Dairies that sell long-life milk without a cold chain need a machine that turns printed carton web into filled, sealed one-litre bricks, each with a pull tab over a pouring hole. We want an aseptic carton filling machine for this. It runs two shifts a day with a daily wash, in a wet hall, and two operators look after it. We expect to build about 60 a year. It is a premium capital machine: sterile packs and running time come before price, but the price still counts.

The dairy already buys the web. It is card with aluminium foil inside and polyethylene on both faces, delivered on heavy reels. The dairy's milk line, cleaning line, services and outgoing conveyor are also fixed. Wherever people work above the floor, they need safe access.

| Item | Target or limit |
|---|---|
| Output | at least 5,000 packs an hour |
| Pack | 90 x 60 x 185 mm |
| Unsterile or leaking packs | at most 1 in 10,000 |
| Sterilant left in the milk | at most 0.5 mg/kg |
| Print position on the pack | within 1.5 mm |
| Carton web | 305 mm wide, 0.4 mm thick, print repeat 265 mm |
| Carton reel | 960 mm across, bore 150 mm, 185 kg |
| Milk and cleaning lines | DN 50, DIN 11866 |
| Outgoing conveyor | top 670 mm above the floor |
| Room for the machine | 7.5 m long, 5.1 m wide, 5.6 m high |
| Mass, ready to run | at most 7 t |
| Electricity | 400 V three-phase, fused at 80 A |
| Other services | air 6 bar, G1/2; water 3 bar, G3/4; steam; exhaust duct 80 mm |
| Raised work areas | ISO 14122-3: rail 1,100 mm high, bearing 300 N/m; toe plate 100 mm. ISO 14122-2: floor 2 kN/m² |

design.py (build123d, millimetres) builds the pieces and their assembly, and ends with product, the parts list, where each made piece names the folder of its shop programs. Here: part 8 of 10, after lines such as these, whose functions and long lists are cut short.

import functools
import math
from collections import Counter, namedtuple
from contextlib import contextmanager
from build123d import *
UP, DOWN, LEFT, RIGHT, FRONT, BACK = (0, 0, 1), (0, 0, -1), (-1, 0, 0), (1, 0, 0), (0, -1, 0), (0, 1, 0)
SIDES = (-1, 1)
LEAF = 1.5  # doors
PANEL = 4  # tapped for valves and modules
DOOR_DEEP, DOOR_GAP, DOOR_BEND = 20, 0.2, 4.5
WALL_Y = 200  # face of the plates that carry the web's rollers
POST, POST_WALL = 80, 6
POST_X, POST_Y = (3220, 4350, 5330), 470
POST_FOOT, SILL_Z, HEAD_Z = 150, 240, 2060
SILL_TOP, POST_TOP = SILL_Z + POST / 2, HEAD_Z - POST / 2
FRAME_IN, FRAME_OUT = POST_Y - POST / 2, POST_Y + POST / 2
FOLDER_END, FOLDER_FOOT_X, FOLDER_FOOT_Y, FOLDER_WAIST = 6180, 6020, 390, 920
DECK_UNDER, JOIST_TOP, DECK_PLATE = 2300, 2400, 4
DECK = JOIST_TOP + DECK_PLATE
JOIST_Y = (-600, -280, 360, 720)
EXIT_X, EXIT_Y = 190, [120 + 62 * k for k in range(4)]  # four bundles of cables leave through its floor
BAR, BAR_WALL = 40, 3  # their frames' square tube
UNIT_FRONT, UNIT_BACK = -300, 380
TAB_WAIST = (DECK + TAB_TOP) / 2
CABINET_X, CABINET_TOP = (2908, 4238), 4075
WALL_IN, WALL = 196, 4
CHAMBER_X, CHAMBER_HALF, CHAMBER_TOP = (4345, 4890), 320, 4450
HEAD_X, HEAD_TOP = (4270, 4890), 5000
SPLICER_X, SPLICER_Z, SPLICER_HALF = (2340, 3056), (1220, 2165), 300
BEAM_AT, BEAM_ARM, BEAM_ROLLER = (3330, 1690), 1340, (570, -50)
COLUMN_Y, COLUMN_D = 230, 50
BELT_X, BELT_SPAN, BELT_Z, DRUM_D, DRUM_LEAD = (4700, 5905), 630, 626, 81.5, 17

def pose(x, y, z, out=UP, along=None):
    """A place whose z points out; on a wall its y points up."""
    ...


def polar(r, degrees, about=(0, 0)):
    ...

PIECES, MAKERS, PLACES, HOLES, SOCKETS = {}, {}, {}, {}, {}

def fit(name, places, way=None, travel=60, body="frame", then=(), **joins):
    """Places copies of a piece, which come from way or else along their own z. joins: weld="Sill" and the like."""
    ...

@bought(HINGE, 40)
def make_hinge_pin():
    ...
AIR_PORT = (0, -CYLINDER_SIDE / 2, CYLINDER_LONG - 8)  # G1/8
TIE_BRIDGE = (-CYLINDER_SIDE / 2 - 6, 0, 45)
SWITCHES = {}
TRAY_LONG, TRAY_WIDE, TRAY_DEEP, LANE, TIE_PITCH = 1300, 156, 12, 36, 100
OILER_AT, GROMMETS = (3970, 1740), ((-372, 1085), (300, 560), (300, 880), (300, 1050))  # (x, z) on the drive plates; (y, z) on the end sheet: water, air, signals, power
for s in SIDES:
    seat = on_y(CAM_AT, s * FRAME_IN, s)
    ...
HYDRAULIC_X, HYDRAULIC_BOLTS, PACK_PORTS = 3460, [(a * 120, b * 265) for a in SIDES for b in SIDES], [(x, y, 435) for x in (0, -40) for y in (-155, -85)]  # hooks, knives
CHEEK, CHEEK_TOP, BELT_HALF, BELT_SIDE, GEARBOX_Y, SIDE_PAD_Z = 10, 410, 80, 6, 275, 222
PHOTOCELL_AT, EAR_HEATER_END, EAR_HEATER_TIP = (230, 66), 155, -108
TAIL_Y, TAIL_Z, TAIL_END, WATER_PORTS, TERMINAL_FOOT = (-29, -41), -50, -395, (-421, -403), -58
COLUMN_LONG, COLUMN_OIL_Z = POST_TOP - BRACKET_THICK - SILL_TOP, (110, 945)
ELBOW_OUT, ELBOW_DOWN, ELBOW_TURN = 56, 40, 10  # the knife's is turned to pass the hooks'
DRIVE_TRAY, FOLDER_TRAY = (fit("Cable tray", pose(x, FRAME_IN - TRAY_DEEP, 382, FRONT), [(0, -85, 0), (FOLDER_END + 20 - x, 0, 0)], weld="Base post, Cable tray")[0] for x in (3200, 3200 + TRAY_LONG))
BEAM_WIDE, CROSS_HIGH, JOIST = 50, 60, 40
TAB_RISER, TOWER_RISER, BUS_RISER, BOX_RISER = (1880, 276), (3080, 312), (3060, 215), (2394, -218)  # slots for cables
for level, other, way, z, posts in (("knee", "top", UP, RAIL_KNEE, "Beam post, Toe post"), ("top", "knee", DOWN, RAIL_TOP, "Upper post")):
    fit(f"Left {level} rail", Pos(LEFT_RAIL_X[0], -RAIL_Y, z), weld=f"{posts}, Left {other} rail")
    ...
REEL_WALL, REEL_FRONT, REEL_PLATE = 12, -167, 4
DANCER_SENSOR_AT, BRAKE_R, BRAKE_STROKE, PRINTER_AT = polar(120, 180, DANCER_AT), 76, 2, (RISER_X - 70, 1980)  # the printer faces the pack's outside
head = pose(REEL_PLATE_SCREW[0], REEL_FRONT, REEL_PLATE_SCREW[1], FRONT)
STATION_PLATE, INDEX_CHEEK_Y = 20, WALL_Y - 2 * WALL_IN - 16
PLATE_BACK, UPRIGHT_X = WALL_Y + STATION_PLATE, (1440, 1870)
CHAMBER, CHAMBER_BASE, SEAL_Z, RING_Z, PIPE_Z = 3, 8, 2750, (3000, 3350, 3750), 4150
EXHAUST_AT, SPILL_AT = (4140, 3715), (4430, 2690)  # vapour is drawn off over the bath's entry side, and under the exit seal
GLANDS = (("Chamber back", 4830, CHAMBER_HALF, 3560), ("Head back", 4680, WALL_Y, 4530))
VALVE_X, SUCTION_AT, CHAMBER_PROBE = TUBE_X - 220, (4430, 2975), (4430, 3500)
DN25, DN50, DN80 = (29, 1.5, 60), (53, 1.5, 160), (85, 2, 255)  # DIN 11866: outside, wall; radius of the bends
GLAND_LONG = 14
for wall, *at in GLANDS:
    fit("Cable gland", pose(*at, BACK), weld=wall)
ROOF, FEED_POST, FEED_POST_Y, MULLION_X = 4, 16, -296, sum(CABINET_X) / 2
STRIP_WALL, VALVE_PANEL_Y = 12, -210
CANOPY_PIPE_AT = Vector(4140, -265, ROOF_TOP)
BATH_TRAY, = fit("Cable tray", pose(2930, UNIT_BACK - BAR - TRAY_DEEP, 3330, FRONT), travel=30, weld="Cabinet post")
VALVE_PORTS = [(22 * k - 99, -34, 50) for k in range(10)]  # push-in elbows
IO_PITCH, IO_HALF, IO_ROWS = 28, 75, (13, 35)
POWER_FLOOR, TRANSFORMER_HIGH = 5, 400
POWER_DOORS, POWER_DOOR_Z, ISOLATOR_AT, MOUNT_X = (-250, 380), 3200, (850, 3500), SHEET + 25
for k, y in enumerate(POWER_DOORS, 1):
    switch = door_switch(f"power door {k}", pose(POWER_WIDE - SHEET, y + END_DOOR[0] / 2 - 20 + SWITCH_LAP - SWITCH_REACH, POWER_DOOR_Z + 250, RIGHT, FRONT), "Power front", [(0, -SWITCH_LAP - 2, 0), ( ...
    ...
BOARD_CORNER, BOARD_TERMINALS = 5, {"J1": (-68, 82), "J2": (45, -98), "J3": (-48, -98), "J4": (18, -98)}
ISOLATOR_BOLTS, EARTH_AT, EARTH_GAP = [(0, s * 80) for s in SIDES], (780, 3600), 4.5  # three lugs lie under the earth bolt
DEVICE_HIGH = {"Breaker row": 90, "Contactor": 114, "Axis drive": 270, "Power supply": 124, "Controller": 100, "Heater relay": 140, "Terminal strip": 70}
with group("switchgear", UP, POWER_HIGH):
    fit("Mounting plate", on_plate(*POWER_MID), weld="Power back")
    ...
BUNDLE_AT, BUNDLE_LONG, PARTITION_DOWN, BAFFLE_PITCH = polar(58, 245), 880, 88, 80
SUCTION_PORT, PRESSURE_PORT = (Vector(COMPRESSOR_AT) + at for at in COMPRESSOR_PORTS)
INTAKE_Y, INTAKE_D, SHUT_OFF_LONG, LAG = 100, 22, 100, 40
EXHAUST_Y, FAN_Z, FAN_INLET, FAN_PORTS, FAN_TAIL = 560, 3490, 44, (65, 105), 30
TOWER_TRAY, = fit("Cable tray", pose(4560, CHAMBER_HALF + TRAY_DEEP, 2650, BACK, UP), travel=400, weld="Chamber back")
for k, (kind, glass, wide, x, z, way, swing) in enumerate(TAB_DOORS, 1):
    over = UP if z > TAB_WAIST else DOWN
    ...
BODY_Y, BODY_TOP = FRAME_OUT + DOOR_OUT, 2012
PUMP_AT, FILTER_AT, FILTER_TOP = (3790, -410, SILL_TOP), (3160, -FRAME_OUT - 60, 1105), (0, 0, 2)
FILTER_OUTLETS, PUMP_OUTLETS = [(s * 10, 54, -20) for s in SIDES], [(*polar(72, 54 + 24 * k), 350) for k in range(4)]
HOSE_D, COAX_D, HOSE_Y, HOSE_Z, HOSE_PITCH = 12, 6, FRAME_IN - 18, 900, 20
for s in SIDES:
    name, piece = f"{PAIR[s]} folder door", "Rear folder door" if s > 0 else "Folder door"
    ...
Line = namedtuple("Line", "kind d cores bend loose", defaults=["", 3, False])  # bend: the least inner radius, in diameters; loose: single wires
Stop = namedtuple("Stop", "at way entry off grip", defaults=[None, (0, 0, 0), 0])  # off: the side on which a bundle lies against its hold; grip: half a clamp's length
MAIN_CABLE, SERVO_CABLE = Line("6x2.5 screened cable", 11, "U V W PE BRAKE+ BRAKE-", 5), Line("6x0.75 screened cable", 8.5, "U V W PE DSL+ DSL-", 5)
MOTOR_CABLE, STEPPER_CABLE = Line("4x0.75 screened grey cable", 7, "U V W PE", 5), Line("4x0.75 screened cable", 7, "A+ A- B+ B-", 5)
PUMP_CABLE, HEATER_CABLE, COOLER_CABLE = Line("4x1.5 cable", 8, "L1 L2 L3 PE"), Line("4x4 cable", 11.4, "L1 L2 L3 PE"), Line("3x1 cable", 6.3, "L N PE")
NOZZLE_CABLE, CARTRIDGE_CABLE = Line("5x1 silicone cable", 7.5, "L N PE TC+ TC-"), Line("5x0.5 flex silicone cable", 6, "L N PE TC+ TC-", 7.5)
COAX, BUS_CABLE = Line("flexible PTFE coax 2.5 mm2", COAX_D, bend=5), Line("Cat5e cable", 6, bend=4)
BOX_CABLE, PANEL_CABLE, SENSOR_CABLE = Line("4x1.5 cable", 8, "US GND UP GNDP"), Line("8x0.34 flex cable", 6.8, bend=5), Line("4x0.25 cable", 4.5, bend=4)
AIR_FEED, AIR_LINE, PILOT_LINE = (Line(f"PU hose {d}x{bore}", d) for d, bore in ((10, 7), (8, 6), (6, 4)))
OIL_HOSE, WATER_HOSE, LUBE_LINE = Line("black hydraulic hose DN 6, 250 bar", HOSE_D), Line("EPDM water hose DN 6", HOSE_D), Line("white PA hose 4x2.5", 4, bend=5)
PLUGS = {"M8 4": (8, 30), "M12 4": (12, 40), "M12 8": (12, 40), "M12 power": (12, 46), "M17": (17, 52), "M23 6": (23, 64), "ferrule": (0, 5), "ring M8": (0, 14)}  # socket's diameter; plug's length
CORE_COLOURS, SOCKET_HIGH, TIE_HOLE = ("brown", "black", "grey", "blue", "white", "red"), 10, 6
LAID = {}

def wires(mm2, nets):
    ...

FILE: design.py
def on(copy, at, way):
    """A point and a direction in a piece's own coordinates, as they lie on that copy."""
    name, _, k = copy.rpartition("-")
    face = Plane(PLACES[name][int(k) - 1])
    return face.from_local_coords(at), (face.from_local_coords(way) - face.origin).normalized()


def port(copy, by, at, out, row=RIGHT, **more):
    """An end on that copy, in the piece's own coordinates."""
    (mouth, way), across = on(copy, at, out), on(copy, at, row if abs(Vector(out).dot(Vector(row))) < 0.5 else UP)[1]
    return [Stop(mouth + way * PLUGS.get(by, (0, 0))[1], way, {"on": copy, "by": by, "at": tuple(mouth), "out": tuple(way), "row": tuple(across), **more})]


def socket(copy, by, at, out):
    """As port(), and the unit gets the socket there."""
    sockets = SOCKETS.setdefault(copy.rpartition("-")[0], [])
    sockets += {(PLUGS[by][0], tuple(Vector(at) - Vector(out) * 3), out, SOCKET_HIGH + 3)} - set(sockets)
    return port(copy, by, Vector(at) + Vector(out) * SOCKET_HIGH, out, fitted_in_place=True)


def via(x, y, z, way):
    return [Stop(Vector(x, y, z), Vector(way).normalized())]


def fork(x, y, z, way):
    return [Stop(Vector(x, y, z), Vector(way).normalized(), {})]


def mouth(x, y, z, way):
    """The open end of a hose."""
    return [Stop(Vector(x, y, z), Vector(way), {"by": "open", "at": (x, y, z), "out": way})]


def through(piece, d, x, y, z, way):
    """A hole in that piece."""
    HOLES.setdefault(piece, []).append((pose(*(Vector(x, y, z) + Vector(way) * 12), way), d, 24, False))
    return via(x, y, z, way)


def tied(copy, off, way, *points):
    """Cable ties round a bar or pipe, at those points of its face."""
    return [Stop(Vector(at), Vector(way), {"tie": copy}, off) for at in points]


def laced(copy, off, way, *points):
    """Cable ties through pairs of holes in a plate."""
    holes = [Vector(at) + Vector(off).cross(Vector(way)) * (9 * s) for at in points for s in SIDES]
    HOLES.setdefault(copy.rpartition("-")[0], []).extend((pose(*at, off), TIE_HOLE, STATION_PLATE, False) for at in holes)
    return tied(copy, off, way, *points)


def stuck(copy, off, way, *points):
    """Bonded tie bases, where a hole would open a tube or a sterile wall."""
    return [Stop(Vector(at), Vector(way), {"by": "glue", "on": copy}, off) for at in points]


def lane(tray, k, *stations, turn=1):
    """Ties in one of a tray's four lanes. A tray that lies on its face holds the bundles inside."""
    (origin, along), inside = on(tray, (0, 0, 0), RIGHT), on(tray, (0, 0, 0), UP)[1].Z < -0.5
    seats = [on(tray, (at - origin.dot(along), (k - 1.5) * LANE, -LEAF * inside), DOWN if inside else UP) for at in stations]
    return tied(tray, seats[0][1], along * turn, *(at for at, _ in seats))


def backward(route):
    return [stop._replace(way=-stop.way) for stop in route[::-1]]


def early(copy, holds):
    """Those holds are put on as soon as that copy is in, while a hand still reaches them."""
    return [stop._replace(entry={**stop.entry, "after": copy}) for stop in holds]


def lay(harness, line, amps, route):
    """A cable, hose or set of wires from the route's first end to its last."""
    LAID.setdefault(harness, []).append((line, amps, route[:-1] + backward(route[-1:])))


def two_bends(a, b, least):
    """From stop to stop by an arc, a straight and an arc, with up to three times the least radius: radius, length and points on the way."""
    chord = (b.at - a.at).normalized()
    for r in range(3 * least, 0, -2):
        way = chord
        for _ in range(25):
            turns = [min(math.radians(way.get_angle(stop.way)), 3) for stop in (a, b)]
            legs = [r * math.tan(turn / 2) for turn in turns]
            p, q = a.at + a.way * legs[0], b.at - b.way * legs[1]
            straight, found = (q - p).dot(way) - sum(legs), (q - p).cross(way).length < 0.2
            if found or straight < -r:
                break
            way = (q - p + way * sum(legs) / 2).normalized()
        if found and straight >= 0 and max(turns) < 3 and (r < least + 2 or math.degrees(sum(turns)) < 5 + chord.get_angle(a.way) + chord.get_angle(b.way)):
            break
    arcs = ((a.at, p, p + way * legs[0]), (q - way * legs[1], q, b.at))
    middles = [((start + end) / 2 + corner * math.cos(turn / 2)) / (1 + math.cos(turn / 2)) for (start, corner, end), turn in zip(arcs, turns)]
    points = [middles[0], arcs[0][2]] * (legs[0] > 5) + [arcs[1][0]] * (legs[1] > 5 < straight) + [middles[1]] * (legs[1] > 5)
    return r, r * sum(turns) + straight, [at for at in points if (at - b.at).length > 5]


def thickness(bundle):
    sizes = sorted(line.d for line in bundle for _ in range(len(line.cores.split()) if line.loose else 1))
    return max(sum(sizes[-2:]), 1.2 * math.hypot(*sizes) * (len(sizes) > 2))


def neat(point):
    return [round(v, 2) for v in point]


def free_run(stops, bundle):
    """The cut length from one hold or end to the next, and the points along which it is led."""
    least = round(max(line.bend * line.d for line in bundle) + thickness(bundle) / 2)
    first, last = (stop._replace(at=stop.at + stop.way * stop.grip * s) for stop, s in ((stops[0], 1), (stops[-1], -1)))
    stops = [first, *stops[1:-1], last]
    bends = [two_bends(a, b, least) for a, b in zip(stops, stops[1:])]
    return [math.ceil(sum(long for _, long, _ in bends)), *[neat(at) for bend, stop in zip(bends, stops[1:]) for at in (*bend[2], stop.at)][:-1]]


def harness(name, lines):
    """Lines that share ends and holds become one tree of runs."""
    key = lambda stop: (str(stop.entry), *(round(v) for v in stop.at))
    whole = {"name": name, "after": "Keypad-1" if name == "Panel" else FIRST_TRAY, "ends": {}, "holds": {}, "wires": [], "cables": []}
    names, bundles, stretches, pins = {}, {}, {}, Counter()
    for line, _, route in lines:
        for stop in route:
            bundles.setdefault(key(stop), []).append(line)
    for line, amps, route in lines:
        laid = [stop._replace(at=stop.at + Vector(stop.off) * (thickness(bundles[key(stop)]) / 2 + 0.4)) for stop in route]
        held = [k for k, stop in enumerate(route) if stop.entry is not None]
        for k in held:
            kind, letter, place = ("ends", "X", {}) if k in (0, held[-1]) else ("holds", "T", {"at": neat(laid[k].at), "along": neat(laid[k].way)})
            whole[kind].setdefault(names.setdefault(key(route[k]), f"{letter}{len(whole[kind]) + 1}"), {**route[k].entry, **place})
        for i, j in zip(held, held[1:]):
            stretches.setdefault((names[key(route[i])], names[key(route[j])]), (laid[i : j + 1], []))[1].append(line)
        start, end = ends = names[key(route[0])], names[key(route[-1])]
        on_board, cores = "board" in route[0].entry | route[-1].entry, []
        for net, colour in zip(line.cores.split(), CORE_COLOURS):
            pins.update(each for each in ends if "ring" not in whole["ends"][each].get("by", ""))
            load = ["green-yellow", 0] if net == "PE" else [colour, amps * (net[-1] not in "+-" or len(net) == 2)]
            cores.append([net if on_board or net == "PE" else f"{net} {end}", *(str(pins[each] or 1) for each in ends), *load])
        if line.loose:
            whole["wires"] += [[net, f"{start}.{first}", f"{end}.{last}", f"{line.kind} {colour}", load] for net, first, last, colour, load in cores]
        else:
            whole["cables"].append({"kind": line.kind, "d": line.d, "from": start, "to": end, **({"cores": cores} if cores else {"amps": amps} if amps else {})})
    runs = [([a, *free_run(stops, bundle), b], len(bundle)) for (a, b), (stops, bundle) in stretches.items()]
    return {**whole, "runs": [{"via": run, "cover": "ties"} if count > 3 else run for run, count in runs]}


def harnesses():
    return [harness(*entry) for entry in LAID.items()]


# ---------------------------------------------------------------- cable trays and the wiring of the power cabinet

DECK_TRAY_Y, DECK_TRAY_Z = JOIST_Y[2] - JOIST / 2 - TRAY_WIDE / 2 - 4, DECK_UNDER + CROSS_HIGH
UPPER_TRAY, LOWER_TRAY = CABINET_TRAYS
SECOND_TRAY, FIRST_TRAY = (fit("Cable tray", pose(x, DECK_TRAY_Y, DECK_TRAY_Z, DOWN), LEFT, x + TRAY_LONG + 50, weld="Deck cross beam, Deck joist")[0] for x in (1740, 430))


def terminals(copy, side, x=0, z=30, by="ferrule", pitch=8, **more):
    """On top of a device on the rails (side 1) or under it (-1)."""
    at = (x, side * DEVICE_HIGH[copy.rpartition("-")[0]] / 2, z)
    return port(copy, by, at, (0, side, 0), pitch=pitch, **more) if by == "ferrule" else socket(copy, by, at, (0, side, 0))


def breaker(row, k, side=-1, **more):
    return terminals(f"Breaker row-{row}", side, 54 * k - 81, pitch=18, **more)


def contactor(k, side, coil=False):
    """It gets its wires as it goes onto the rail."""
    return terminals(f"Contactor-{k}", side, z=25 if coil else 75, pitch=8 if coil else 15, after=f"Contactor-{k}")


def winding(k):
    return port("Transformer-1", "ferrule", (0, 80 * k - 80, TRANSFORMER_HIGH), UP, pitch=14)


def generator(ref, out):
    at, way = on("Generator board-1", Vector(*BOARD_TERMINALS[ref], 7) + (Vector(-10, -7.6) if out == LEFT else Vector(2.5, -10)), out)
    return [Stop(at, way, {"board": "Generator board-1", "ref": ref, "out": tuple(way)})]


def interlock(door, at=(0, 0, -3), out=DOWN):
    return port(SWITCHES[door], "ferrule", at, out, pitch=3)


PHASES = "L1 L2 L3"
earth = lambda way: [stop._replace(off=RIGHT) for stop in port(EARTH_BOLT, "ring M8", (0, 0, -EARTH_GAP), way, UP)]
# Only the 24 V supply's breaker, which is off the comb, lies ahead of the two safety contactors.
lay("Mains", wires(25, PHASES), 66, port("Isolator-1", "ferrule", (0, 1, 0), DOWN, pitch=10) + via(220, 600, 3800, (-1, -2, 0)) + contactor(1, 1))
lay("Mains", wires(2.5, PHASES), 1, port("Isolator-1", "ferrule", (0, 12, 0), DOWN, pitch=6) + via(200, 740, 3740, (-1, -2, 0)) + breaker(1, 3, 1))
lay("Mains", wires(16, "PE"), 0, port("Isolator-1", "ferrule", (0, -10, 0), DOWN) + via(120, 900, 3560, LEFT) + earth(RIGHT))
lay("Mains", wires(10, "PE"), 0, earth(BACK) + laced("Mounting plate-1", RIGHT, FRONT, *((MOUNT_X, y, 3800) for y in (650, 250, -100))) + terminals("Terminal strip-1", 1, 85))
lay("Mains", wires(16, "PE"), 0, earth(LEFT) + via(120, 690, 3300, DOWN) + port("Transformer-1", "ferrule", (40, -125, TRANSFORMER_HIGH), UP))
lay("Mains", wires(25, PHASES), 66, contactor(1, -1) + contactor(2, -1))
lay("Mains", wires(25, PHASES), 66, contactor(2, 1) + via(70, 180, 3740, BACK) + breaker(1, 0, 1))
lay("Mains", wires(6, PHASES), 24, breaker(1, 0, after="Breaker row-1") + via(135, 140, 3410, FRONT) + breaker(2, 3))
lay("Mains", wires(2.5, PHASES), 14, breaker(2, 0) + terminals("Axis drive-1", 1, -20, 60))
for k in (1, 2):
    lay("Mains", wires(2.5, PHASES), 6, terminals(f"Axis drive-{k}", 1, 20, 60) + terminals(f"Axis drive-{k + 1}", 1, -20, 60))
    lay("Mains", wires(1.5, PHASES), 6.5, breaker(2, k) + contactor(k + 2, 1))
lay("Mains", wires(6, PHASES), 26, breaker(1, 1) + terminals("Heater relay-1", 1, z=60, pitch=12))
lay("Mains", wires(6, "L1 L2"), 30, breaker(1, 2) + lane(UPPER_TRAY, 1, 550, 750) + winding(2))
lay("Mains", wires(16, "L N"), 47, terminals("Heater relay-2", 1, z=60, pitch=12) + lane(UPPER_TRAY, 0, 550, 750) + winding(1))
lay("Mains", wires(1.5, "LINE AC2"), 5, generator("J2", FRONT) + lane(UPPER_TRAY, 2, 750) + via(150, 840, 3150, DOWN) + winding(0))
lay("Mains", wires(1.5, PHASES), 1, breaker(1, 3) + lane(UPPER_TRAY, 3, 250, -50, -350, turn=-1) + terminals("Power supply-1", -1, z=50))
lay("Mains", COOLER_CABLE, 3, terminals("Heater relay-2", 1, -40, 30) + lane(UPPER_TRAY, 0, 250, 50, -250, turn=-1) + port("Cooler-1", "ferrule", (-80, -220, 0), DOWN, pitch=8))

lay("Mains", wires(1.5, "PE"), 0, terminals("Power supply-1", 1, 25, 25) + terminals("Terminal strip-1", 1, -90))
for copy, x, z, mm2, ties in (
    ("Heater relay-2", 40, 30, 16, 3), ("Heater relay-1", -40, 30, 6, 2), ("Contactor-4", 31.5, 50, 1.5, 2), ("Contactor-3", 31.5, 50, 1.5, 2),
    *((f"Axis drive-{k}", 30, 25, 2.5, 1) for k in (3, 2, 1)),
):
    lay("Mains", wires(mm2, "PE"), 0, terminals(copy, 1, x, z, after=copy) + lane(UPPER_TRAY, 0, 250, 50, -250, turn=-1)[-ties:] + terminals("Terminal strip-1", -1, -62, pitch=10, after="Terminal strip-1"))

lay("Control", wires(6, "24V 0V"), 22, terminals("Power supply-1", 1, z=50) + terminals("Terminal strip-1", 1, -60))
lay("Control", wires(1.5, "24V 0V"), 5, terminals("Terminal strip-1", -1, 78) + terminals("Controller-1", 1, -100))
way = lane(UPPER_TRAY, 2, -150, -50, 50, 350)
rise = way + via(60, 466, 3520, UP) + generator("J1", LEFT)
lay("Control", wires(0.5, "+24V GND"), 0.1, terminals("Terminal strip-1", -1, 93) + rise)
lay("Control", wires(0.5, "PULSE2 PULSE1"), 0.01, terminals("Controller-1", 1, -60, pitch=5) + rise)
for k in range(1, 5):  # the safety relay outputs hold contactors 1 and 2
    lay("Control", wires(0.5, "A1 A2 21 22"), 0.1, terminals("Controller-1", 1, 24 * k - 60, pitch=5) + way[: 2 + (k in (1, 4))] + contactor(k, 1 if k > 2 else -1, coil=True))
BUS = ("Controller-1", "Axis drive-1", "Axis drive-2", "Axis drive-3", "Heater relay-1", "Heater relay-2")
for first, second in zip(BUS, BUS[1:]):
    lay("Control", BUS_CABLE, 0, terminals(first, 1, *((90, 55) if first == BUS[0] else (15, 115)), "M8 4") + terminals(second, 1, -15, 115, "M8 4"))
way = lane(UPPER_TRAY, 1, -150, 150, 450)
for k, ties in ((1, 1), (2, 3)):
    lay("Control", SENSOR_CABLE, 0.05, terminals("Controller-1", 1, 45 + 18 * k, by="M8 4") + way[:ties] + interlock(f"power door {k}"))


def to_deck(k):
    """Out of the cabinet's floor, through a drip loop and along that lane of the trays under the deck."""
    y = DECK_TRAY_Y + (k - 1.5) * LANE
    loop = via(EXIT_X, EXIT_Y[k], JOIST_TOP, DOWN) + via(300, (EXIT_Y[k] + y) / 2, 2275 - 5 * k, RIGHT) + via(445, y, JOIST_TOP - 20, RIGHT)
    return (fork if k else via)(EXIT_X, EXIT_Y[k], DECK + 50, DOWN) + loop + lane(FIRST_TRAY, 3 - k, 580, 980, 1380) + lane(SECOND_TRAY, 3 - k, 1790, 2190, 2590, 2990)


def axis(k):
    return terminals(f"Axis drive-{k // 2 + 1}", -1, 44 * (k % 2) - 22, 120, pitch=6)


def pole(k):
    return terminals("Heater relay-2", -1, 28 * (k % 4) - 42, 110 - 42 * (k // 4), pitch=5, after="Heater relay-2")


def io(box, side, k):
    """Socket k of the 14 on top of a box (side 1) or under it (-1). One socket 0 takes the supply."""
    return port(f"Io module-{box}", "M12 8" if (box, k) == (3, 13) or (box, side, k) == (3, -1, 3) else "M12 4" if k or (box, side) == (3, -1) else "M12 power", ((3 - k // 2) * IO_PITCH, side * (IO_HALF + 5), IO_ROWS[k % 2]), (0, side, 0), fitted_in_place=True)


def island(k, left=False):
    return socket(f"Valve island-{k}", "M12 4", *(((-109, 30, 27), LEFT) if left else ((99, -48, 27), FRONT)))


def valve(k, n):
    return port(f"Valve island-{k}", "fitting", VALVE_PORTS[n], FRONT)


def manifold(copy, x, y):
    """A port in the edge of a valve island's or regulator bank's base."""
    return port(copy, "fitting", (x, y, 6), (x, 0, 0) if abs(x) == 130 else (0, y, 0))


def cylinder(k):
    return port(f"Press cylinder-{k}", "fitting", Vector(AIR_PORT) + (0, 5, 0), FRONT, after=f"Press cylinder-{k}")


def hot_tool_lead(k, heater):
    """It is held on that cylinder's side, and follows the tool in a loop."""
    at, off = on(f"Press cylinder-{k}", TIE_BRIDGE, LEFT)
    end = port(heater, "lead", (0, 0, 10), UP)
    over = end[0].at - Vector(at.X, end[0].at.Y, at.Z)
    return tied(f"Press cylinder-{k}", off, FRONT, at) + via(*(end[0].at - over / 2 - (0, over.length / 2 + 5, 0)), over) + end


def nozzle(k, side):
    return port(f"Ear heater-{k}", "ferrule", (0, 17 * side, 135), (0, side, 0), UP, pitch=4, after=f"Ear heater-{k}")


def nozzle_air(k):
    return port(f"Ear heater-{k}", "fitting", (0, 0, EAR_HEATER_END), UP, after=f"Ear heater-{k}")


def feeder(k):
    return port(f"Strip feeder-{k}", "fitting", (120, -30, 28), FRONT)


def gland(k):
    """Into the sterile zone from behind."""
    wall, x, y, z = GLANDS[k]
    through(wall, 12, x, y, z, FRONT)
    return [Stop(Vector(x, y + GLAND_LONG / 2, z), Vector(FRONT), {"by": f"Cable gland-{k + 1}"})]


def probe(copy, z):
    return port(copy, "M12 4", (0, 0, z), (0, 0, z))


def contacts(copy, way):
    """The contact block behind a button, wired before its box is closed."""
    return port(copy, "ferrule", Vector(way) * 11 + (0, 0, -33), way, UP, pitch=5, after=copy)


def clamp(side, k):
    """Down through bore k of the clamp on the post; the last is the coax's."""
    block = f"Hose block-{1 + (side > 0)}"
    return [Stop(*on(block, ((k - 1.5) * HOSE_PITCH, 0, FRAME_IN - HOSE_Y), FRONT), {"by": block}, grip=15)]


def jaw_loop(side, k, end):
    """From the clamp to a jaw, in a loop that still hangs when the jaw is at its highest."""
    middle = (clamp(side, k)[0].at + end[0].at) / 2
    return clamp(side, k) + via(middle.X, middle.Y, HOSE_Z - 35 - (end[0].at.X - middle.X), RIGHT) + end


# ---------------------------------------------------------------- power to motors and heaters but at the two roller motors

REEL_BACK, STRIP_BACK, END_SHEET = WALL_Y + REEL_WALL, WALL_Y + STRIP_WALL, POST_X[0] - POST / 2
STEPPER_PLUG = ((-43, 0, 50), LEFT)


def across(k, off, aside):
    """From the rear sill to the front one, on the top or a side of the cross rail at that post."""
    middle = Vector(POST_X[k], 0, SILL_Z) + Vector(off) * POST / 2 + Vector(off[2], 0, abs(off[0])) * aside
    return stuck(f"Cross rail-{k + 1}", off, FRONT, *(middle + (0, y, 0) for y in (260, 0, -260)))


def up_post(side, aside, *heights):
    """Up the inner face of a post between jaws and folder."""
    foot = via(POST_X[2] - POST / 2 - 25, 30 - FRAME_IN + aside, 320, (1, 0, 3)) * (side < 0)
    return foot + stuck(f"Base post-{5 + (side > 0)}", (0, -side, 0), UP, *((POST_X[2] + aside, side * FRAME_IN, z) for z in heights))


deck, plate_way = to_deck(1), lane(LOWER_TRAY, 1, -50)
down = deck + via(3045, 240, 2377, RIGHT) + early("Reel wall-1", laced("Reel wall-1", BACK, DOWN, *((3126, REEL_BACK, z) for z in (2150, 1750, 1400))))
entry = down + via(3092, 262, 1190, (-1, 1, -3)) + via(END_SHEET, *GROMMETS[3], RIGHT) + fork(END_SHEET + 15, *GROMMETS[3], RIGHT) + fork(3262, 340, 900, DOWN)
sill = entry + lane(DRIVE_TRAY, 3, 3450, 3750, 4150) + lane(FOLDER_TRAY, 3, 4650, 5050, 5350)
at_sill = lambda n: sill[: len(entry) + n]
lay("Body power", MAIN_CABLE, 8.2, axis(0) + plate_way + at_sill(1) + via(3680, 0, 480, FRONT) + laced("Pump recess-1", BACK, RIGHT, (3800, -300, 540)) + socket("Main motor-1", "M23 6", (-60, 125, 365), LEFT))
lay("Body power", SERVO_CABLE, 2.4, axis(1) + plate_way + sill + socket("Wheel motor-1", "M17", (0, 45, 110), BACK))
lay("Body power", PUMP_CABLE, 3.4, contactor(4, -1) + entry + socket("Hydraulic pack-1", "M17", (*polar(89, 135, (0, 110)), 400), (*polar(1, 135), 0)))
lay("Body power", CARTRIDGE_CABLE, 2.7, pole(0) + down[:-2] + via(3020, 206, 1900, (-1, -1, 0)) + hot_tool_lead(4, "Bar heater-1"))
for k, s in enumerate(SIDES, 1):
    for n in (k, k + 2):
        lay("Body power", NOZZLE_CABLE, 6.5, pole(n + 4 * (n > 2)) + at_sill(5) + across(2, LEFT, 5) * (s < 0) + up_post(s, -5, 540) + nozzle(n, s))
    aside = laced("Drive end sheet-1", RIGHT, FRONT, *((END_SHEET, y, 960) for y in (120, -120))) * (s < 0)
    rise = entry[:-1] + aside + via(3360, s * 440, 1090, (1, s, 1)) + stuck(f"Drive plate-{k}", (0, s, 0), UP, *((BEAM_AT[0] + 90, s * FRAME_IN, z) for z in (1260, 1450)))
    lay("Body power", STEPPER_CABLE, 4.2, terminals("Controller-1", -1, 30 * k + 5, pitch=5) + plate_way + rise + socket(f"Stepper-{k}", "M12 power", *STEPPER_PLUG))
    over = (across(1, UP, -28) + stuck("Base post-3", BACK, UP, (POST_X[1] - 25, -FRAME_IN, 520))) * (s < 0) + via(4235, s * 390, 800, UP)
    tail = jaw_loop(s, 3, port(f"Jaw transformer-{k}", "lead", (-392, TERMINAL_FOOT + 6, -78), FRONT))
    lay("Body power", COAX._replace(cores=f"OUT{k} GND"), 6, generator(f"J{k + 2}", FRONT) + via(90, 520 + 30 * k, 3200, DOWN) + lane(LOWER_TRAY, 1, 450, turn=-1) + at_sill(3) + over + tail)

deck, plate_way = to_deck(2)[:-3], lane(LOWER_TRAY, 2, -150, 50)
rise = deck + via(*TAB_RISER, DECK, (1, 0, 1)) + laced("Station plate-1", BACK, UP, *((1970, PLATE_BACK, z) for z in (2650, 3000, 3300, 3550)))
lay("Tab power", SERVO_CABLE, 2.4, axis(2) + plate_way[1:] + rise + via(2250, 210, 3720, (2, -1, 0)) + socket("Wheel motor-2", "M17", (0, 45, 110), BACK))
lay("Tab power", STEPPER_CABLE, 4.2, terminals("Controller-1", -1, 95, pitch=5) + plate_way + rise[:-1] + socket("Stepper-3", "M12 power", *STEPPER_PLUG))
for k, way in ((1, rise[:-2] + via(1860, 310, 3165, LEFT) + via(1745, 215, 3175, FRONT)), (2, rise + via(2120, 225, 3700, FRONT))):
    lay("Tab power", CARTRIDGE_CABLE, 0.9, pole(2 + k) + way + hot_tool_lead(6 + k, f"Head heater-{k}"))

deck, plate_way = to_deck(3), lane(LOWER_TRAY, 3, 150)
plant = deck + via(3045, 312, 2373, RIGHT) + via(3115, 400, 2290, BACK) + through("Middle deck plate", 30, 3115, 560, DECK - 2, UP) + fork(3115, 560, 2480, UP)
lay("Tower power", PUMP_CABLE, 6.2, contactor(3, -1) + plant + via(2850, 520, 2680, LEFT) + socket("Compressor-1", "M17", (-90, -50, 275), FRONT))
on_suction = lambda side, way, *xs: stuck("Suction pipe-1", (0, 0, side), way, *((x, SUCTION_PORT.Y, SUCTION_AT[1] + side * DN50[0] / 2) for x in xs))
lay("Tower power", HEATER_CABLE, 13, terminals("Heater relay-1", -1, 25, 100) + plant + on_suction(-1, RIGHT, 3300, 3650) + via(3720, 710, 2975, (1, 0, 2)) + via(3730, 740, 3350, UP) + socket("Air heater-1", "M23 6", (*polar(50, 180, BUNDLE_AT), 200), LEFT))
rise = deck + via(*TOWER_RISER, DECK, (1, 0, 1)) + laced("Strip wall-1", BACK, UP, *((3180, STRIP_BACK, z) for z in (2680, 3050)))
bath = rise + lane(BATH_TRAY, 0, 3380, 3780, 4180)
down = via(3520, 315, 3200, (1, 0, -2)) + stuck("Cabinet post-6", FRONT, DOWN, *((MULLION_X, UNIT_BACK - BAR, z) for z in (3050, 2700)))
lay("Tower power", HEATER_CABLE, 13, terminals("Heater relay-1", -1, -25, 100) + bath[:-2] + down + socket("Immersion heater-1", "M23 6", (-40, 0, 80), LEFT))
lay("Tower power", NOZZLE_CABLE, 6.5, pole(5) + bath + via(4260, 318, 3272, RIGHT) + via(4380, 362, 3250, RIGHT) + via(4540, 385, 3310, (1, 0, 1.5)) + lane(TOWER_TRAY, 2, 3500) + via(4585, 430, 3635, (0.5, 0.8, 1)) + nozzle(5, -1))
lay("Tower power", MOTOR_CABLE, 1.1, axis(5) + plate_way + bath + via(4340, 332, 3280, RIGHT) + lane(TOWER_TRAY, 0, 3100, 2700, turn=-1) + socket("Peroxide pump-1", "M17", (110, 0, 82), LEFT))
high = rise + via(3230, 255, 3330, (1, 0, 6)) + laced("Strip wall-1", BACK, UP, *((3270, STRIP_BACK, z) for z in (3620, 3800)))
lay("Tower power", NOZZLE_CABLE, 6.5, pole(6) + rise + via(3300, 260, 3400, (1, 0, 2)) + via(3408, 206, 3500, FRONT) + nozzle(6, 1))
roof = through("Strip wall", 12, 3240, 206, 3950, FRONT) + through("Cabinet roof", 10, 3262, -240, CABINET_TOP + 2, UP)
lay("Tower power", MOTOR_CABLE, 0.6, axis(3) + plate_way + high + roof + via(3322, -325, 4190, UP) + socket("Feed motor-1", "M12 power", (42, 0, 45), RIGHT))
behind_valves = laced("Valve panel-1", BACK, RIGHT, *((x, VALVE_PANEL_Y, 3960) for x in (3680, 4020)))
roof = through("Strip wall", 12, 3450, 206, 3950, FRONT) + behind_valves + through("Cabinet roof", 10, 4140, -205, CABINET_TOP + 2, UP)
ledge = tied("Canopy pipe-1", BACK, UP, CANOPY_PIPE_AT + (0, 12.5, 140)) + via(4290, -235, 4440, (1, 0, 1)) + stuck("Head front-1", FRONT, UP, (4386, -WALL_Y, 4580))
lay("Tower power", MOTOR_CABLE, 0.6, axis(4) + plate_way + high + roof + ledge + via(4310, -235, 4690, (-1, 0, 3)) + socket("Top motor-1", "M12 power", (*polar(52, 250), 40), (*polar(1, 250), 0)))


# ---------------------------------------------------------------- 24 V, bus, sensors, buttons and interlocks

AIR_PANEL_BACK, VALVE_FACE, RAIL_BACK = UNIT_FRONT + BAR + 70, VALVE_PANEL_Y - PANEL, UNIT_FRONT + BAR

deck = lane(LOWER_TRAY, 0, -150) + to_deck(0)
FEEDS = (
    (1, -1, 2, deck[:-2] + via(2300, 150, 2386, (1, -1, 0)) + via(2380, -100, 2330, FRONT) + fork(*BOX_RISER, JOIST_TOP, UP)),
    (2, -1, 5, deck + via(*BUS_RISER, DECK, (1, 0.4, 1.3)) + laced("Strip wall-1", BACK, UP, (3130, STRIP_BACK, 2640))
     + laced("Strip wall-1", BACK, RIGHT, (3300, STRIP_BACK, 2950), (3480, STRIP_BACK, 2950)) + via(3600, 221, 2950, RIGHT) + through("Valve panel", 24, 3670, VALVE_PANEL_Y, 2950, FRONT) + laced("Valve panel-1", FRONT, RIGHT, (3950, VALVE_FACE, 2950))),
    (3, 1, 9.7, deck + via(3043, 204, 2371, RIGHT) + laced("Reel wall-1", BACK, DOWN, *((3098, REEL_BACK, z) for z in (2130, 1780, 1500))) + laced("Reel wall-1", BACK, LEFT, (2860, REEL_BACK, 1350))),
)
for box, side, amps, way in FEEDS:
    lay("Field bus", BOX_CABLE, amps / 2, terminals("Terminal strip-1", -1, 30 * box - 35, pitch=6) + via(135, 15 * box - 325, 3020, DOWN) + way + io(box, side, 0))
    lay("Field bus", BUS_CABLE, 0, terminals("Controller-1", -1, 25 * box - 75, by="M12 4") + way + io(box, side, 1))


def signal(harness, route, amps=0.05):
    lay(harness, SENSOR_CABLE, amps, route)


rise = stuck("Middle deck plate-1", UP, LEFT, (2180, -215, DECK)) + via(2110, -179, 2465, UP) + laced("Air panel-1", BACK, UP, *((2110, AIR_PANEL_BACK, z) for z in (2700, 3185)))
left, right = (rise + stuck("Tab rail-3", BACK, way, *((x, RAIL_BACK, TAB_WAIST) for x in xs)) for way, xs in ((LEFT, (1950, 1780, 1620, 1350)), (RIGHT, (2330,))))
for k, way in enumerate((left[:-2], rise, rise, right, left[:-1], left[:-1], right, right)):
    behind, _ = on(SWITCHES[f"tab door {k + 1}"], (0, 0, -BAR), UP)
    signal("Tab signals", io(1, -1, 4 + k) + way + via(*behind, FRONT) + interlock(f"tab door {k + 1}"))
signal("Tab signals", io(1, -1, 12) + left + interlock("tab end door"))
signal("Tab signals", io(1, -1, 3) + left[:-1] + via(1540, -100, 3200, BACK) + probe("Photocell-4", 48))
signal("Tab signals", io(1, -1, 11) + rise[:-1] + through("Station plate", 24, 2180, WALL_Y + 10, 2820, BACK) + via(2340, 345, 2820, RIGHT) + probe("Photocell-5", 48))
signal("Tab signals", io(1, 1, 12) + via(2160, -207, 2755, (-1, 0, -0.6)) + island(1), 0.5)
signal("Tab signals", io(1, 1, 11) + via(2160, -225, 2780, LEFT) + island(2, True), 0.5)

left = laced("Valve panel-1", FRONT, LEFT, (3830, VALVE_FACE, 3050))
signal("Tower signals", io(2, -1, 2) + left + interlock("valve door"))
signal("Tower signals", io(2, -1, 3) + left + through("Valve panel", 10, MULLION_X + 2, -238, 3060, LEFT) + interlock("strip door"))
out = left + through("Valve panel", 28, 3670, VALVE_PANEL_Y, 3020, BACK) + via(3670, 200, 3200, (0, 1, 1)) + lane(BATH_TRAY, 1, 3880, 4180) + fork(4260, 320, 3312, RIGHT)
signal("Tower signals", io(2, -1, 4) + out + via(4310, 390, 3260, DOWN) + probe("Transmitter-1", 112))
signal("Tower signals", io(2, -1, 5) + out + via(4390, 510, 3450, (1, 0, 1)) + probe("Transmitter-2", 112))
signal("Tower signals", io(2, -1, 6) + out + via(4280, 430, 3320, (-1, 1, 0)) + via(4080, 470, 3270, LEFT) + probe("Transmitter-3", 112))
rise = out + via(4360, 340, 3312, RIGHT) + via(4500, 345, 3312, RIGHT) + lane(TOWER_TRAY, 3, 3400, 3900)
signal("Tower signals", io(2, -1, 7) + rise + via(4690, 400, 4280, UP) + socket("Product valve-1", "M12 4", (67.5, 0, 210), RIGHT), 0.2)
inside = rise[:-1] + via(4700, 370, 3560, RIGHT) + gland(0) + fork(4830, 295, 3560, FRONT)
signal("Tower signals", io(2, -1, 8) + inside + interlock("upper chamber door"))
signal("Tower signals", io(2, -1, 9) + inside + stuck("Chamber front-1", LEFT, DOWN, *((CHAMBER_X[1] - CHAMBER, 240, z) for z in (3400, 3000))) + via(4845, 165, 2900, (0, -1, -1)) + interlock("lower chamber door"))
inside = rise + stuck("Chamber back-1", BACK, UP, (4680, CHAMBER_HALF, 4435)) + via(4680, 322, 4465, (0, -1, 3)) + gland(1) + fork(4680, WALL_IN - 4, 4530, FRONT)
signal("Tower signals", io(2, -1, 10) + inside + via(4790, 172, 4570, (1, 0, 0.5)) + interlock("head door 2"))
signal("Tower signals", io(2, -1, 11) + inside + via(4640, 172, 4530, LEFT) + stuck("Head back-1", FRONT, LEFT, (4400, WALL_IN, 4530)) + via(4310, 182, 4532, (-1, -0.4, 0)) + interlock("head door 1", (0, -13, -1.5), FRONT))
signal("Tower signals", io(2, -1, 13) + via(3870, -240, 3160, UP) + via(3725, -245, 3400, UP) + via(3725, -245, 3640, UP) + island(5, True), 0.5)
signal("Tower signals", io(2, -1, 12) + via(3850, -225, 3140, (-1, 0, 1)) + laced("Valve panel-1", FRONT, UP, (3605, VALVE_FACE, 3350), (3605, VALVE_FACE, 3700)) + island(3, True), 0.5)
signal("Tower signals", io(2, 1, 3) + island(4), 0.5)
way = via(4180, -245, 3330, DOWN) + via(4090, -270, 3050, LEFT) + out + via(4285, 430, 3340, (-1, 1, 0)) + stuck("Exhaust pipe-1", FRONT, LEFT, (EXHAUST_AT[0], EXHAUST_Y - DN50[0] / 2, 3340))
signal("Tower signals", io(2, 1, 1) + way + socket("Exhaust fan-1", "M12 4", (0, -40, 242), FRONT), 2)
roof = laced("Valve panel-1", FRONT, UP, (4196, VALVE_FACE, 3680), (4196, VALVE_FACE, 3900)) + via(4120, -245, 3975, LEFT) + through("Cabinet roof", 8, 3950, -240, CABINET_TOP + 2, UP)
signal("Tower signals", io(2, 1, 2) + roof + through("Stop box", 8, 3899, -315, 4153, LEFT) + contacts("Stop button-2", RIGHT))

wall = laced("Reel wall-1", BACK, LEFT, (2640, REEL_BACK, 1290))
signal("Reel signals", io(3, 1, 2) + wall + through("Reel wall", 16, 2498, WALL_Y + 6, 1171, FRONT) + interlock("reel door"))
signal("Reel signals", io(3, 1, 3) + wall + through("Splicer hoop", 10, SPLICER_X[0], 230, 1338, LEFT) + via(2295, 100, 1338, FRONT) + contacts("Push button-1", LEFT))
rise = wall + laced("Reel wall-1", BACK, UP, *((2390, REEL_BACK, z) for z in (1500, 1950)))
signal("Reel signals", io(3, 1, 4) + rise + through("Reel wall", 16, 2390, WALL_Y + 6, 2110, FRONT) + through("Splicer hoop", 10, SPLICER_X[0], -140, 2136, LEFT) + interlock("hood"))
signal("Reel signals", io(3, 1, 5) + rise + through("Reel wall", 16, 2425, WALL_Y + 6, 2115, FRONT) + socket("Date printer-1", "M12 4", (0, -40, WALL_Y), FRONT), 1.7)
through("Splicer back", 26, DANCER_SENSOR_AT[0], SPLICER_HALF - DOOR_DEEP, DANCER_SENSOR_AT[1], BACK)
signal("Reel signals", io(3, 1, 7) + via(2795, 285, 1208, BACK) + via(2785, 335, 1340, UP) + probe("Photocell-3", 48))
front = fork(2870, 240, 1250, UP) + through("Reel wall", 20, 2870, WALL_Y + 6, 1290, FRONT) + through("Reel control box", 20, 2840, -215, SPLICER_Z[0], DOWN) + fork(2840, -235, 1100, DOWN)
signal("Reel signals", io(3, 1, 11) + front + contacts("Stop button-1", BACK))
for k in range(2, 6):
    lay("Reel signals", wires(0.25, "24V IN"), 0.01, io(3, 1, 13) + front + fork(2847, -250, 960, DOWN) + contacts(f"Push button-{k}", BACK if k < 5 else LEFT))
signal("Reel signals", io(3, -1, 2) + via(2780, 235, 730, DOWN) + island(6), 0.5)
signal("Reel signals", io(3, -1, 1) + socket("Air unit-1", "M12 4", (70, 62, 45), BACK), 0.2)

gather = laced("Reel wall-1", BACK, RIGHT, (3020, REEL_BACK, 880))
entry = gather + via(END_SHEET, *GROMMETS[2], RIGHT) + fork(3235, 290, 810, DOWN)
sill = entry + lane(DRIVE_TRAY, 2, 3350, 3950, 4250) + lane(FOLDER_TRAY, 2, 4750, 5150, 5650)
front = entry + laced("Drive end sheet-1", RIGHT, FRONT, *((END_SHEET, y, 740) for y in (100, -300)))
head = at_sill(5) + up_post(1, -30, 850, 1400, 1900) + early("Head rail-2", stuck("Head rail-2", FRONT, LEFT, (5000, FRAME_IN, HEAD_Z))) + stuck("Column bracket-2", RIGHT, FRONT, (4820, 200, 2010))

routes = [
    (front + through("Pump recess", 20, 3631, PUMP_AT[1], 670, RIGHT) + socket("Lubrication pump-1", "M12 4", (-50, 0, 390), LEFT), 1.5),
    (front + via(3230, -390, 660, (1, -1, -2)) + via(3300, -440, 500, DOWN) + interlock("lower drive door"), 0.05),
    (front + via(3275, -420, 790, (1, -1, 1)) + stuck("Base post-1", RIGHT, UP, *((POST_X[0] + POST / 2, -490, z) for z in (950, 1400, 1850))) + via(3295, -465, 1950, UP) + interlock("upper drive door"), 0.05),
    (at_sill(1) + via(3720, 60, 400, FRONT) + laced("Pump recess-1", BACK, RIGHT, (3850, -300, 420)) + socket("Main motor-1", "M12 4", (-110.5, -16, 420), LEFT), 0.1),
    (at_sill(4) + via(4900, 330, 450, FRONT) + probe("Photocell-1", 48), 0.05),
    (at_sill(5) + up_post(1, -30, 850) + via(5262, 430, 930, (0, 1, 1)) + interlock("rear jaw door"), 0.05),
    (head + via(4818, 50, 1925, FRONT) + probe("Level probe-1", -412), 0.05),
    (head[:-1] + via(4850, 290, 1975, (-1, -1, 0)) + probe("Photocell-6", 48), 0.05),
    (sill + stuck("Folder sill-4", FRONT, UP, (5980, FRAME_IN, FOLDER_WAIST + 25)) + interlock("rear folder door"), 0.05),
    (sill + via(6080, 300, 600, (1, -1, 1)) + probe("Photocell-2", 48), 0.05),
]
post = at_sill(5) + across(2, LEFT, -20) + up_post(-1, -30, 780)
routes += [
    (post + via(5262, -430, 930, (0, -1, 1)) + interlock("front jaw door"), 0.05),
    (post + stuck("Folder sill-3", BACK, RIGHT, *((x, -FRAME_IN, FOLDER_WAIST) for x in (5500, 5880))) + via(5975, -440, 970, (0, -1, 0.5)) + interlock("front folder door"), 0.05),
]
for k, way, start in ((1, at_sill(4), 270), (2, sill, 240)):
    x, y, plate_side = BELT_X[k - 1], BELT_HALF + BELT_SIDE, f"Belt side-{2 * k}"
    side = via(x + start, 200, 450, (0, -1, 0.5)) + early(plate_side, laced(plate_side, BACK, LEFT, (x + 130, y, BELT_Z + DRUM_LEAD)))
    routes.append((way + side + via(x + 45, y + 32, BELT_Z + DRUM_LEAD, LEFT) + port(f"Drum motor shaft-{k}", "lead", (0, DRUM_LEAD, -BELT_HALF), DOWN), 2.1))
lay("Body signals", PANEL_CABLE, 2, io(3, -1, 3) + front[:-1] + socket("Hydraulic pack-1", "M12 8", (-60, -120, 385), LEFT))
from_top = laced("Reel wall-1", BACK, DOWN, (2955, REEL_BACK, 1100))
for start, (route, amps) in zip([io(3, -1, k) for k in range(4, 13)] + [io(3, 1, k) + from_top for k in (6, 8, 9, 10, 12)], routes):
    signal("Body signals", start + route, amps)
hinge = via(4398, -420, 320, (0, -1, 1)) + stuck("Base post-3", RIGHT, UP, *((POST_X[1] + POST / 2, -485, z) for z in (450, 700))) + via(4470, -440, 900, UP) + stuck("Jaw door-1", BACK, UP, (4440, LEAF - BODY_Y, 1100))
panel = at_sill(3) + across(1, UP, 28) + hinge + fork(4484, -BODY_Y - 5, 1258, FRONT)
lay("Body signals", PANEL_CABLE, 1.8, io(3, -1, 13) + panel + port("Keypad-1", "ferrule", (-104.8, 0, -20), LEFT, after="Keypad-1"))
lay("Body signals", SENSOR_CABLE._replace(kind="4x0.25 flex cable"), 0.05, io(3, -1, 0) + panel + contacts("Stop button-3", BACK))
lay("Panel", SENSOR_CABLE, 0.8, port("Keypad-1", "ferrule", (104.8, 15, -20), RIGHT) + via(4815, -580, 1345, UP) + port("Mimic display-1", "ferrule", (152.3, -160, -20), RIGHT))
lay("Panel", SENSOR_CABLE, 0.6, port("Keypad-1", "ferrule", (104.8, -15, -20), RIGHT) + via(4815, -580, 1240, DOWN) + port("Touch screen-1", "ferrule", (102.3, 65, -20), RIGHT))
lay("Panel", wires(0.25, "13 14"), 0.01, contacts("Push button-6", RIGHT) + port("Touch screen-1", "ferrule", (-102.3, -65, -25), LEFT, pitch=5))


# ---------------------------------------------------------------- compressed air, 6 bar, and the punch's waste

outlet = lambda k: port("Air unit-1", "fitting", (-105, 20 - 20 * k, 45), LEFT)
rise = early("Reel wall-1", laced("Reel wall-1", BACK, UP, *((3160, REEL_BACK, z) for z in (680, 1250, 1970))))
lay("Air mains", AIR_FEED, 0, outlet(0) + manifold("Valve island-6", -20, -50))
tab = laced("Splicer hoop-1", UP, LEFT, (2950, 0, SPLICER_Z[1]), (2620, -170, SPLICER_Z[1])) + through("Middle deck plate", 20, 2462, -220, DECK - 2, UP)
lay("Air mains", AIR_FEED, 0, outlet(1) + rise + via(3158, 219, 2170, UP) + via(3100, 130, 2230, (-1, -1, 0)) + tab + laced("Air panel-1", FRONT, UP, (2462, AIR_PANEL_BACK - PANEL, 2750)) + manifold("Regulator bank-2", 130, -25))
wall = laced("Strip wall-1", BACK, UP, (3040, STRIP_BACK, 2700), (3040, STRIP_BACK, 3150)) + laced("Strip wall-1", BACK, RIGHT, (3180, STRIP_BACK, 3700), (3480, STRIP_BACK, 3700))
lay("Air mains", AIR_FEED, 0, outlet(2) + rise + through("Middle deck plate", 20, 3160, 262, DECK - 2, UP) + wall + via(3600, 219, 3700, RIGHT) + through("Valve panel", 16, 3680, VALVE_PANEL_Y, 3455, FRONT) + manifold("Regulator bank-3", -130, -25))
lay("Air mains", AIR_FEED, 0, manifold("Regulator bank-2", -130, -25) + manifold("Regulator bank-1", 130, -25))
for first, second, x, aside, side in (("Regulator bank-1", 1, 0, -15, -1), ("Regulator bank-2", 2, 0, -10, -1), ("Regulator bank-3", 5, 0, 0, 1), ("Valve island-5", 3, -60, 70, 1), ("Valve island-5", 4, 60, -75, 1)):
    lay("Air mains", AIR_FEED, 0, manifold(first, x, side * (70 if "bank" in first else 50)) + manifold(f"Valve island-{second}", aside, -50 * side))

rise = [start + through("Air panel", 26, x, AIR_PANEL_BACK, z, BACK) + laced("Air panel-1", BACK, UP, (x, AIR_PANEL_BACK, 3170)) for start, x, z in ((fork(1880, -250, 2720, DOWN), 1880, 2660), (fork(2300, -240, 2790, DOWN), 2300, 2750))]
lay("Tab air", AIR_LINE, 0, valve(1, 1) + rise[0][:-1] + via(1600, -140, 3078, LEFT) + cylinder(6))
lay("Tab air", AIR_LINE, 0, valve(1, 2) + rise[0][:-1] + via(1730, -140, 3130, UP) + cylinder(7))
lay("Tab air", PILOT_LINE, 0, valve(1, 0) + rise[0] + via(1640, -150, 3380, (-1, 0, 0.6)) + feeder(1))
lay("Tab air", AIR_LINE, 0, valve(1, 3) + rise[0] + via(1640, -185, 3560, (-1, 0, 1)) + via(1400, -150, 3790, (-0.3, 0, 1)) + port("Ejector-1", "fitting", (22, 0, 38), RIGHT))
lay("Tab air", AIR_LINE, 0, valve(2, 4) + rise[1] + via(2290, -180, 3500, UP) + cylinder(8))
lay("Tab air", PILOT_LINE, 0, valve(2, 5) + rise[1] + via(2345, -185, 3420, UP) + feeder(2))
SUCTION_HOSES = {  # by diameter: from the die to the cyclone, and on through the deck to the user's bin
    25: port("Press frame-2", "fitting", (0, 0, -70), DOWN) + via(1080, -10, 3190, UP) + via(1160, -30, 3600, UP) + backward(port("Ejector-1", "fitting", (0, 0, 75), UP)),
    32: port("Waste cyclone-1", "fitting", (0, 0, 0), DOWN) + via(1520, -200, 3420, DOWN) + via(1660, -225, 2900, DOWN) + through("Left deck plate", 36, 1660, -230, DECK - 2, DOWN) + via(1660, -230, DECK - 30, DOWN),
}

out = fork(3750, -255, 3580, LEFT) + through("Valve panel", 20, 3670, VALVE_PANEL_Y, 3580, BACK) + via(3690, 200, 3470, (0, 1, -0.6)) + lane(BATH_TRAY, 3, 3880, 4080)
tray = out + via(4250, 321, 3392, RIGHT) + via(4340, 335, 3395, RIGHT) + lane(TOWER_TRAY, 0, 3600)
lay("Tower air", PILOT_LINE, 0, valve(5, 0) + tray + via(4590, 480, 3780, (1, 1, 0)) + via(4680, 545, 3720, DOWN) + nozzle_air(5))
down = via(4250, 321, 3380, RIGHT) + via(4370, 400, 3330, (0.5, 0.5, -1)) + via(4372, 400, 3230, DOWN) + stuck("Chamber back-1", BACK, DOWN, (4372, CHAMBER_HALF, 3050), (4372, CHAMBER_HALF, 2850)) + via(4450, 400, 2750, (1, 0.5, -0.6)) + via(4492, 440, 2660, DOWN)
lay("Tower air", PILOT_LINE, 0, valve(5, 2) + out + down + port("Bath valve-1", "fitting", (SHUT_OFF_LONG / 2 - 40, 0, 100), LEFT))
lay("Tower air", PILOT_LINE, 0, valve(5, 1) + tray + lane(TOWER_TRAY, 0, 3900) + via(4420, 400, 4250, UP) + port("Product valve-1", "fitting", (-67.5, 0, 170), LEFT))
lay("Tower air", AIR_LINE, 0, valve(3, 0) + through("Valve panel", 12, MULLION_X + 2, -240, 3640, LEFT) + via(3523, 20, 3400, (0, 1, -0.4)) + nozzle_air(6))
roof = fork(4150, -260, 3728, RIGHT) + via(4198, -248, 3790, UP) + via(4198, -245, 3850, UP) + early("Valve panel-1", laced("Valve panel-1", FRONT, UP, (4160, VALVE_FACE, 3930))) + through("Cabinet roof", 16, 4165, -245, CABINET_TOP + 2, UP)
ledge = roof + tied("Canopy pipe-1", RIGHT, UP, CANOPY_PIPE_AT + (12.5, 0, 110)) + via(4320, -260, 4445, (1, 0.2, 0.6)) + stuck("Head front-1", FRONT, RIGHT, (4430, -WALL_Y, 4500))
lay("Tower air", PILOT_LINE, 0, valve(4, 6) + ledge + port("Spray pot-1", "fitting", (0, 0, -125), DOWN))
lay("Tower air", PILOT_LINE, 0, valve(4, 7) + ledge + via(4555, -225, 4600, UP) + via(4565, -240, 4820, UP) + port("Spray pot-1", "fitting", (0, 0, 125), UP))
rise = via(4560, 385, 2632, LEFT) + via(4380, 360, 2635, LEFT) + stuck("Bath back-1", BACK, UP, *((4333, WALL_Y, z) for z in (2900, 3450, 3900, 4250)))
over = via(4270, 235, 4370, (-1, 0, 0.5)) + stuck("Head hoop-1", LEFT, FRONT, (HEAD_X[0], 60, 4400), (HEAD_X[0], -130, 4400)) + via(4330, -290, 4480, (1, 0, 1))
lay("Peroxide", Line("white PTFE hose 6x4", 6, bend=5), 0, port("Peroxide pump-1", "fitting", (-90, 0, 50), UP) + rise + over + port("Spray pot-1", "fitting", (-24, 0, -60), LEFT))

sill = fork(2980, 280, 625, DOWN) + via(END_SHEET, *GROMMETS[1], RIGHT) + via(3400, 400, 390, (1, 0.1, -0.3)) + lane(DRIVE_TRAY, 1, 3750, 3950, 4450) + lane(FOLDER_TRAY, 1, 4850, 5150)
for k, s in enumerate(SIDES):
    post = sill + across(2, LEFT, 28) * (s < 0) + up_post(s, 22, 700)
    lay("Body air", AIR_LINE, 0, valve(6, 2 * k) + post + via(5460, s * 320, 830, (1, -s, 0)) + cylinder(2 + k))
    lay("Body air", AIR_LINE, 0, valve(6, 2 * k + 1) + post + via(5325, s * 392, 840, UP) + nozzle_air(1 + k))
    lay("Body air", AIR_LINE, 0, valve(6, 6 + k) + post + nozzle_air(3 + k))
lay("Body air", AIR_LINE, 0, valve(6, 4) + post + up_post(1, 22, 1080) + cylinder(1))
lay("Body air", AIR_LINE, 0, valve(6, 5) + via(2985, 325, 880, UP) + laced("Reel wall-1", BACK, UP, (3020, REEL_BACK, 1180), (3020, REEL_BACK, 1540)) + via(2960, 190, 1700, (-1, -2, 1)) + via(2760, -110, 1790, LEFT) + cylinder(4))
lay("Body air", AIR_LINE, 0, valve(6, 9) + via(2760, 310, 740, LEFT) + cylinder(5))


# ---------------------------------------------------------------- oil, lubricant and cooling water


def coil_port(k, n):
    return port(f"Coil terminal-{k}", "fitting", (WATER_PORTS[n], TERMINAL_FOOT, TAIL_Z), FRONT)


def water_feed(k):
    (y, z), aside = GROMMETS[0], 8 * SIDES[k]
    return port("Water filter-1", "fitting", FILTER_OUTLETS[k], BACK) + via(3118 + aside, -434, z, BACK) + via(END_SHEET, y - aside, z, RIGHT)


def over_recess(y):
    """On the lubrication pump's roof, well under the cams."""
    return laced("Pump recess-1", UP, RIGHT, *((x, y, 760) for x in (3680, 3900)))


for k, s in enumerate(SIDES):
    hooks, knife = (port(elbow, "fitting", (0, -ELBOW_DOWN, ELBOW_OUT), FRONT, on=f"Cutting jaw-{k + 1}", drawn=elbow) for elbow in (f"Oil elbow-{2 * k + n}" for n in (1, 2)))
    low = via(3660, 0, 740, (0.3, 1, -0.6)) + via(3680, 280, 520, (0.3, 1, -1)) + lane(DRIVE_TRAY, 0, 3850) + via(4205, 385, 560, UP) if s > 0 else via(3510, -330, 820, (0.4, -1, 0)) + over_recess(-440)
    lay("Oil", OIL_HOSE, 0, port("Hydraulic pack-1", "fitting", PACK_PORTS[k], UP) + low + via(4210, s * HOSE_Y, 880, UP) + jaw_loop(s, 2 * k, hooks))
    low = via(3560, 60, 850, (1, 1, -0.2)) + via(3720, 270, 560, (0.4, 0.8, -1)) + early(DRIVE_TRAY, lane(DRIVE_TRAY, 0, 3950)) + via(4170, 375, 580, UP) if s > 0 else via(3490, -290, 860, (0.7, -1, 0)) + over_recess(-335)
    lay("Knife oil", OIL_HOSE, 0, port("Hydraulic pack-1", "fitting", PACK_PORTS[k + 2], UP) + low + via(4170, s * (HOSE_Y - 14), 920, UP) + jaw_loop(s, -1, knife))
    column, oiler = (port("Lubrication pump-1", "fitting", at, UP) + via(PUMP_AT[0] + at[0], PUMP_AT[1] + at[1], 765, UP) for at in PUMP_OUTLETS[k::2])
    down = via(4100, -250 + 20 * k, 810, RIGHT) + via(4450, -250 + 20 * k, 560, DOWN) + via(4560, s * 330, 390, RIGHT)
    lay("Lubricant", LUBE_LINE, 0, column + down + port(f"Jaw column-{k + 1}", "fitting", (0, COLUMN_D / 2 - 10, COLUMN_OIL_Z[0]), BACK))
    up = via(3760, s * 390, 830, (0, s, 0)) + stuck(f"Drive plate-{k + 1}", (0, s, 0), UP, (3790, s * FRAME_IN, 1190), (3790, s * FRAME_IN, 1450)) + via(3930, s * 475, 1700, (1, 0, 1))
    lay("Lubricant", LUBE_LINE, 0, oiler + up + port(f"Cam oiler-{k + 1}", "fitting", (0, 0, 12), UP))

# The water passes both coils in turn, and runs off into the drip tray.
lay("Water", WATER_HOSE, 0, water_feed(0) + over_recess(-405) + via(4190, -HOSE_Y, 890, UP) + jaw_loop(-1, 1, coil_port(1, 0)))
under = via(4360, -300, 800, DOWN) + stuck("Cross rail-2", UP, BACK, (POST_X[1], -100, SILL_TOP), (POST_X[1], 100, SILL_TOP)) + via(4360, 300, 800, UP)
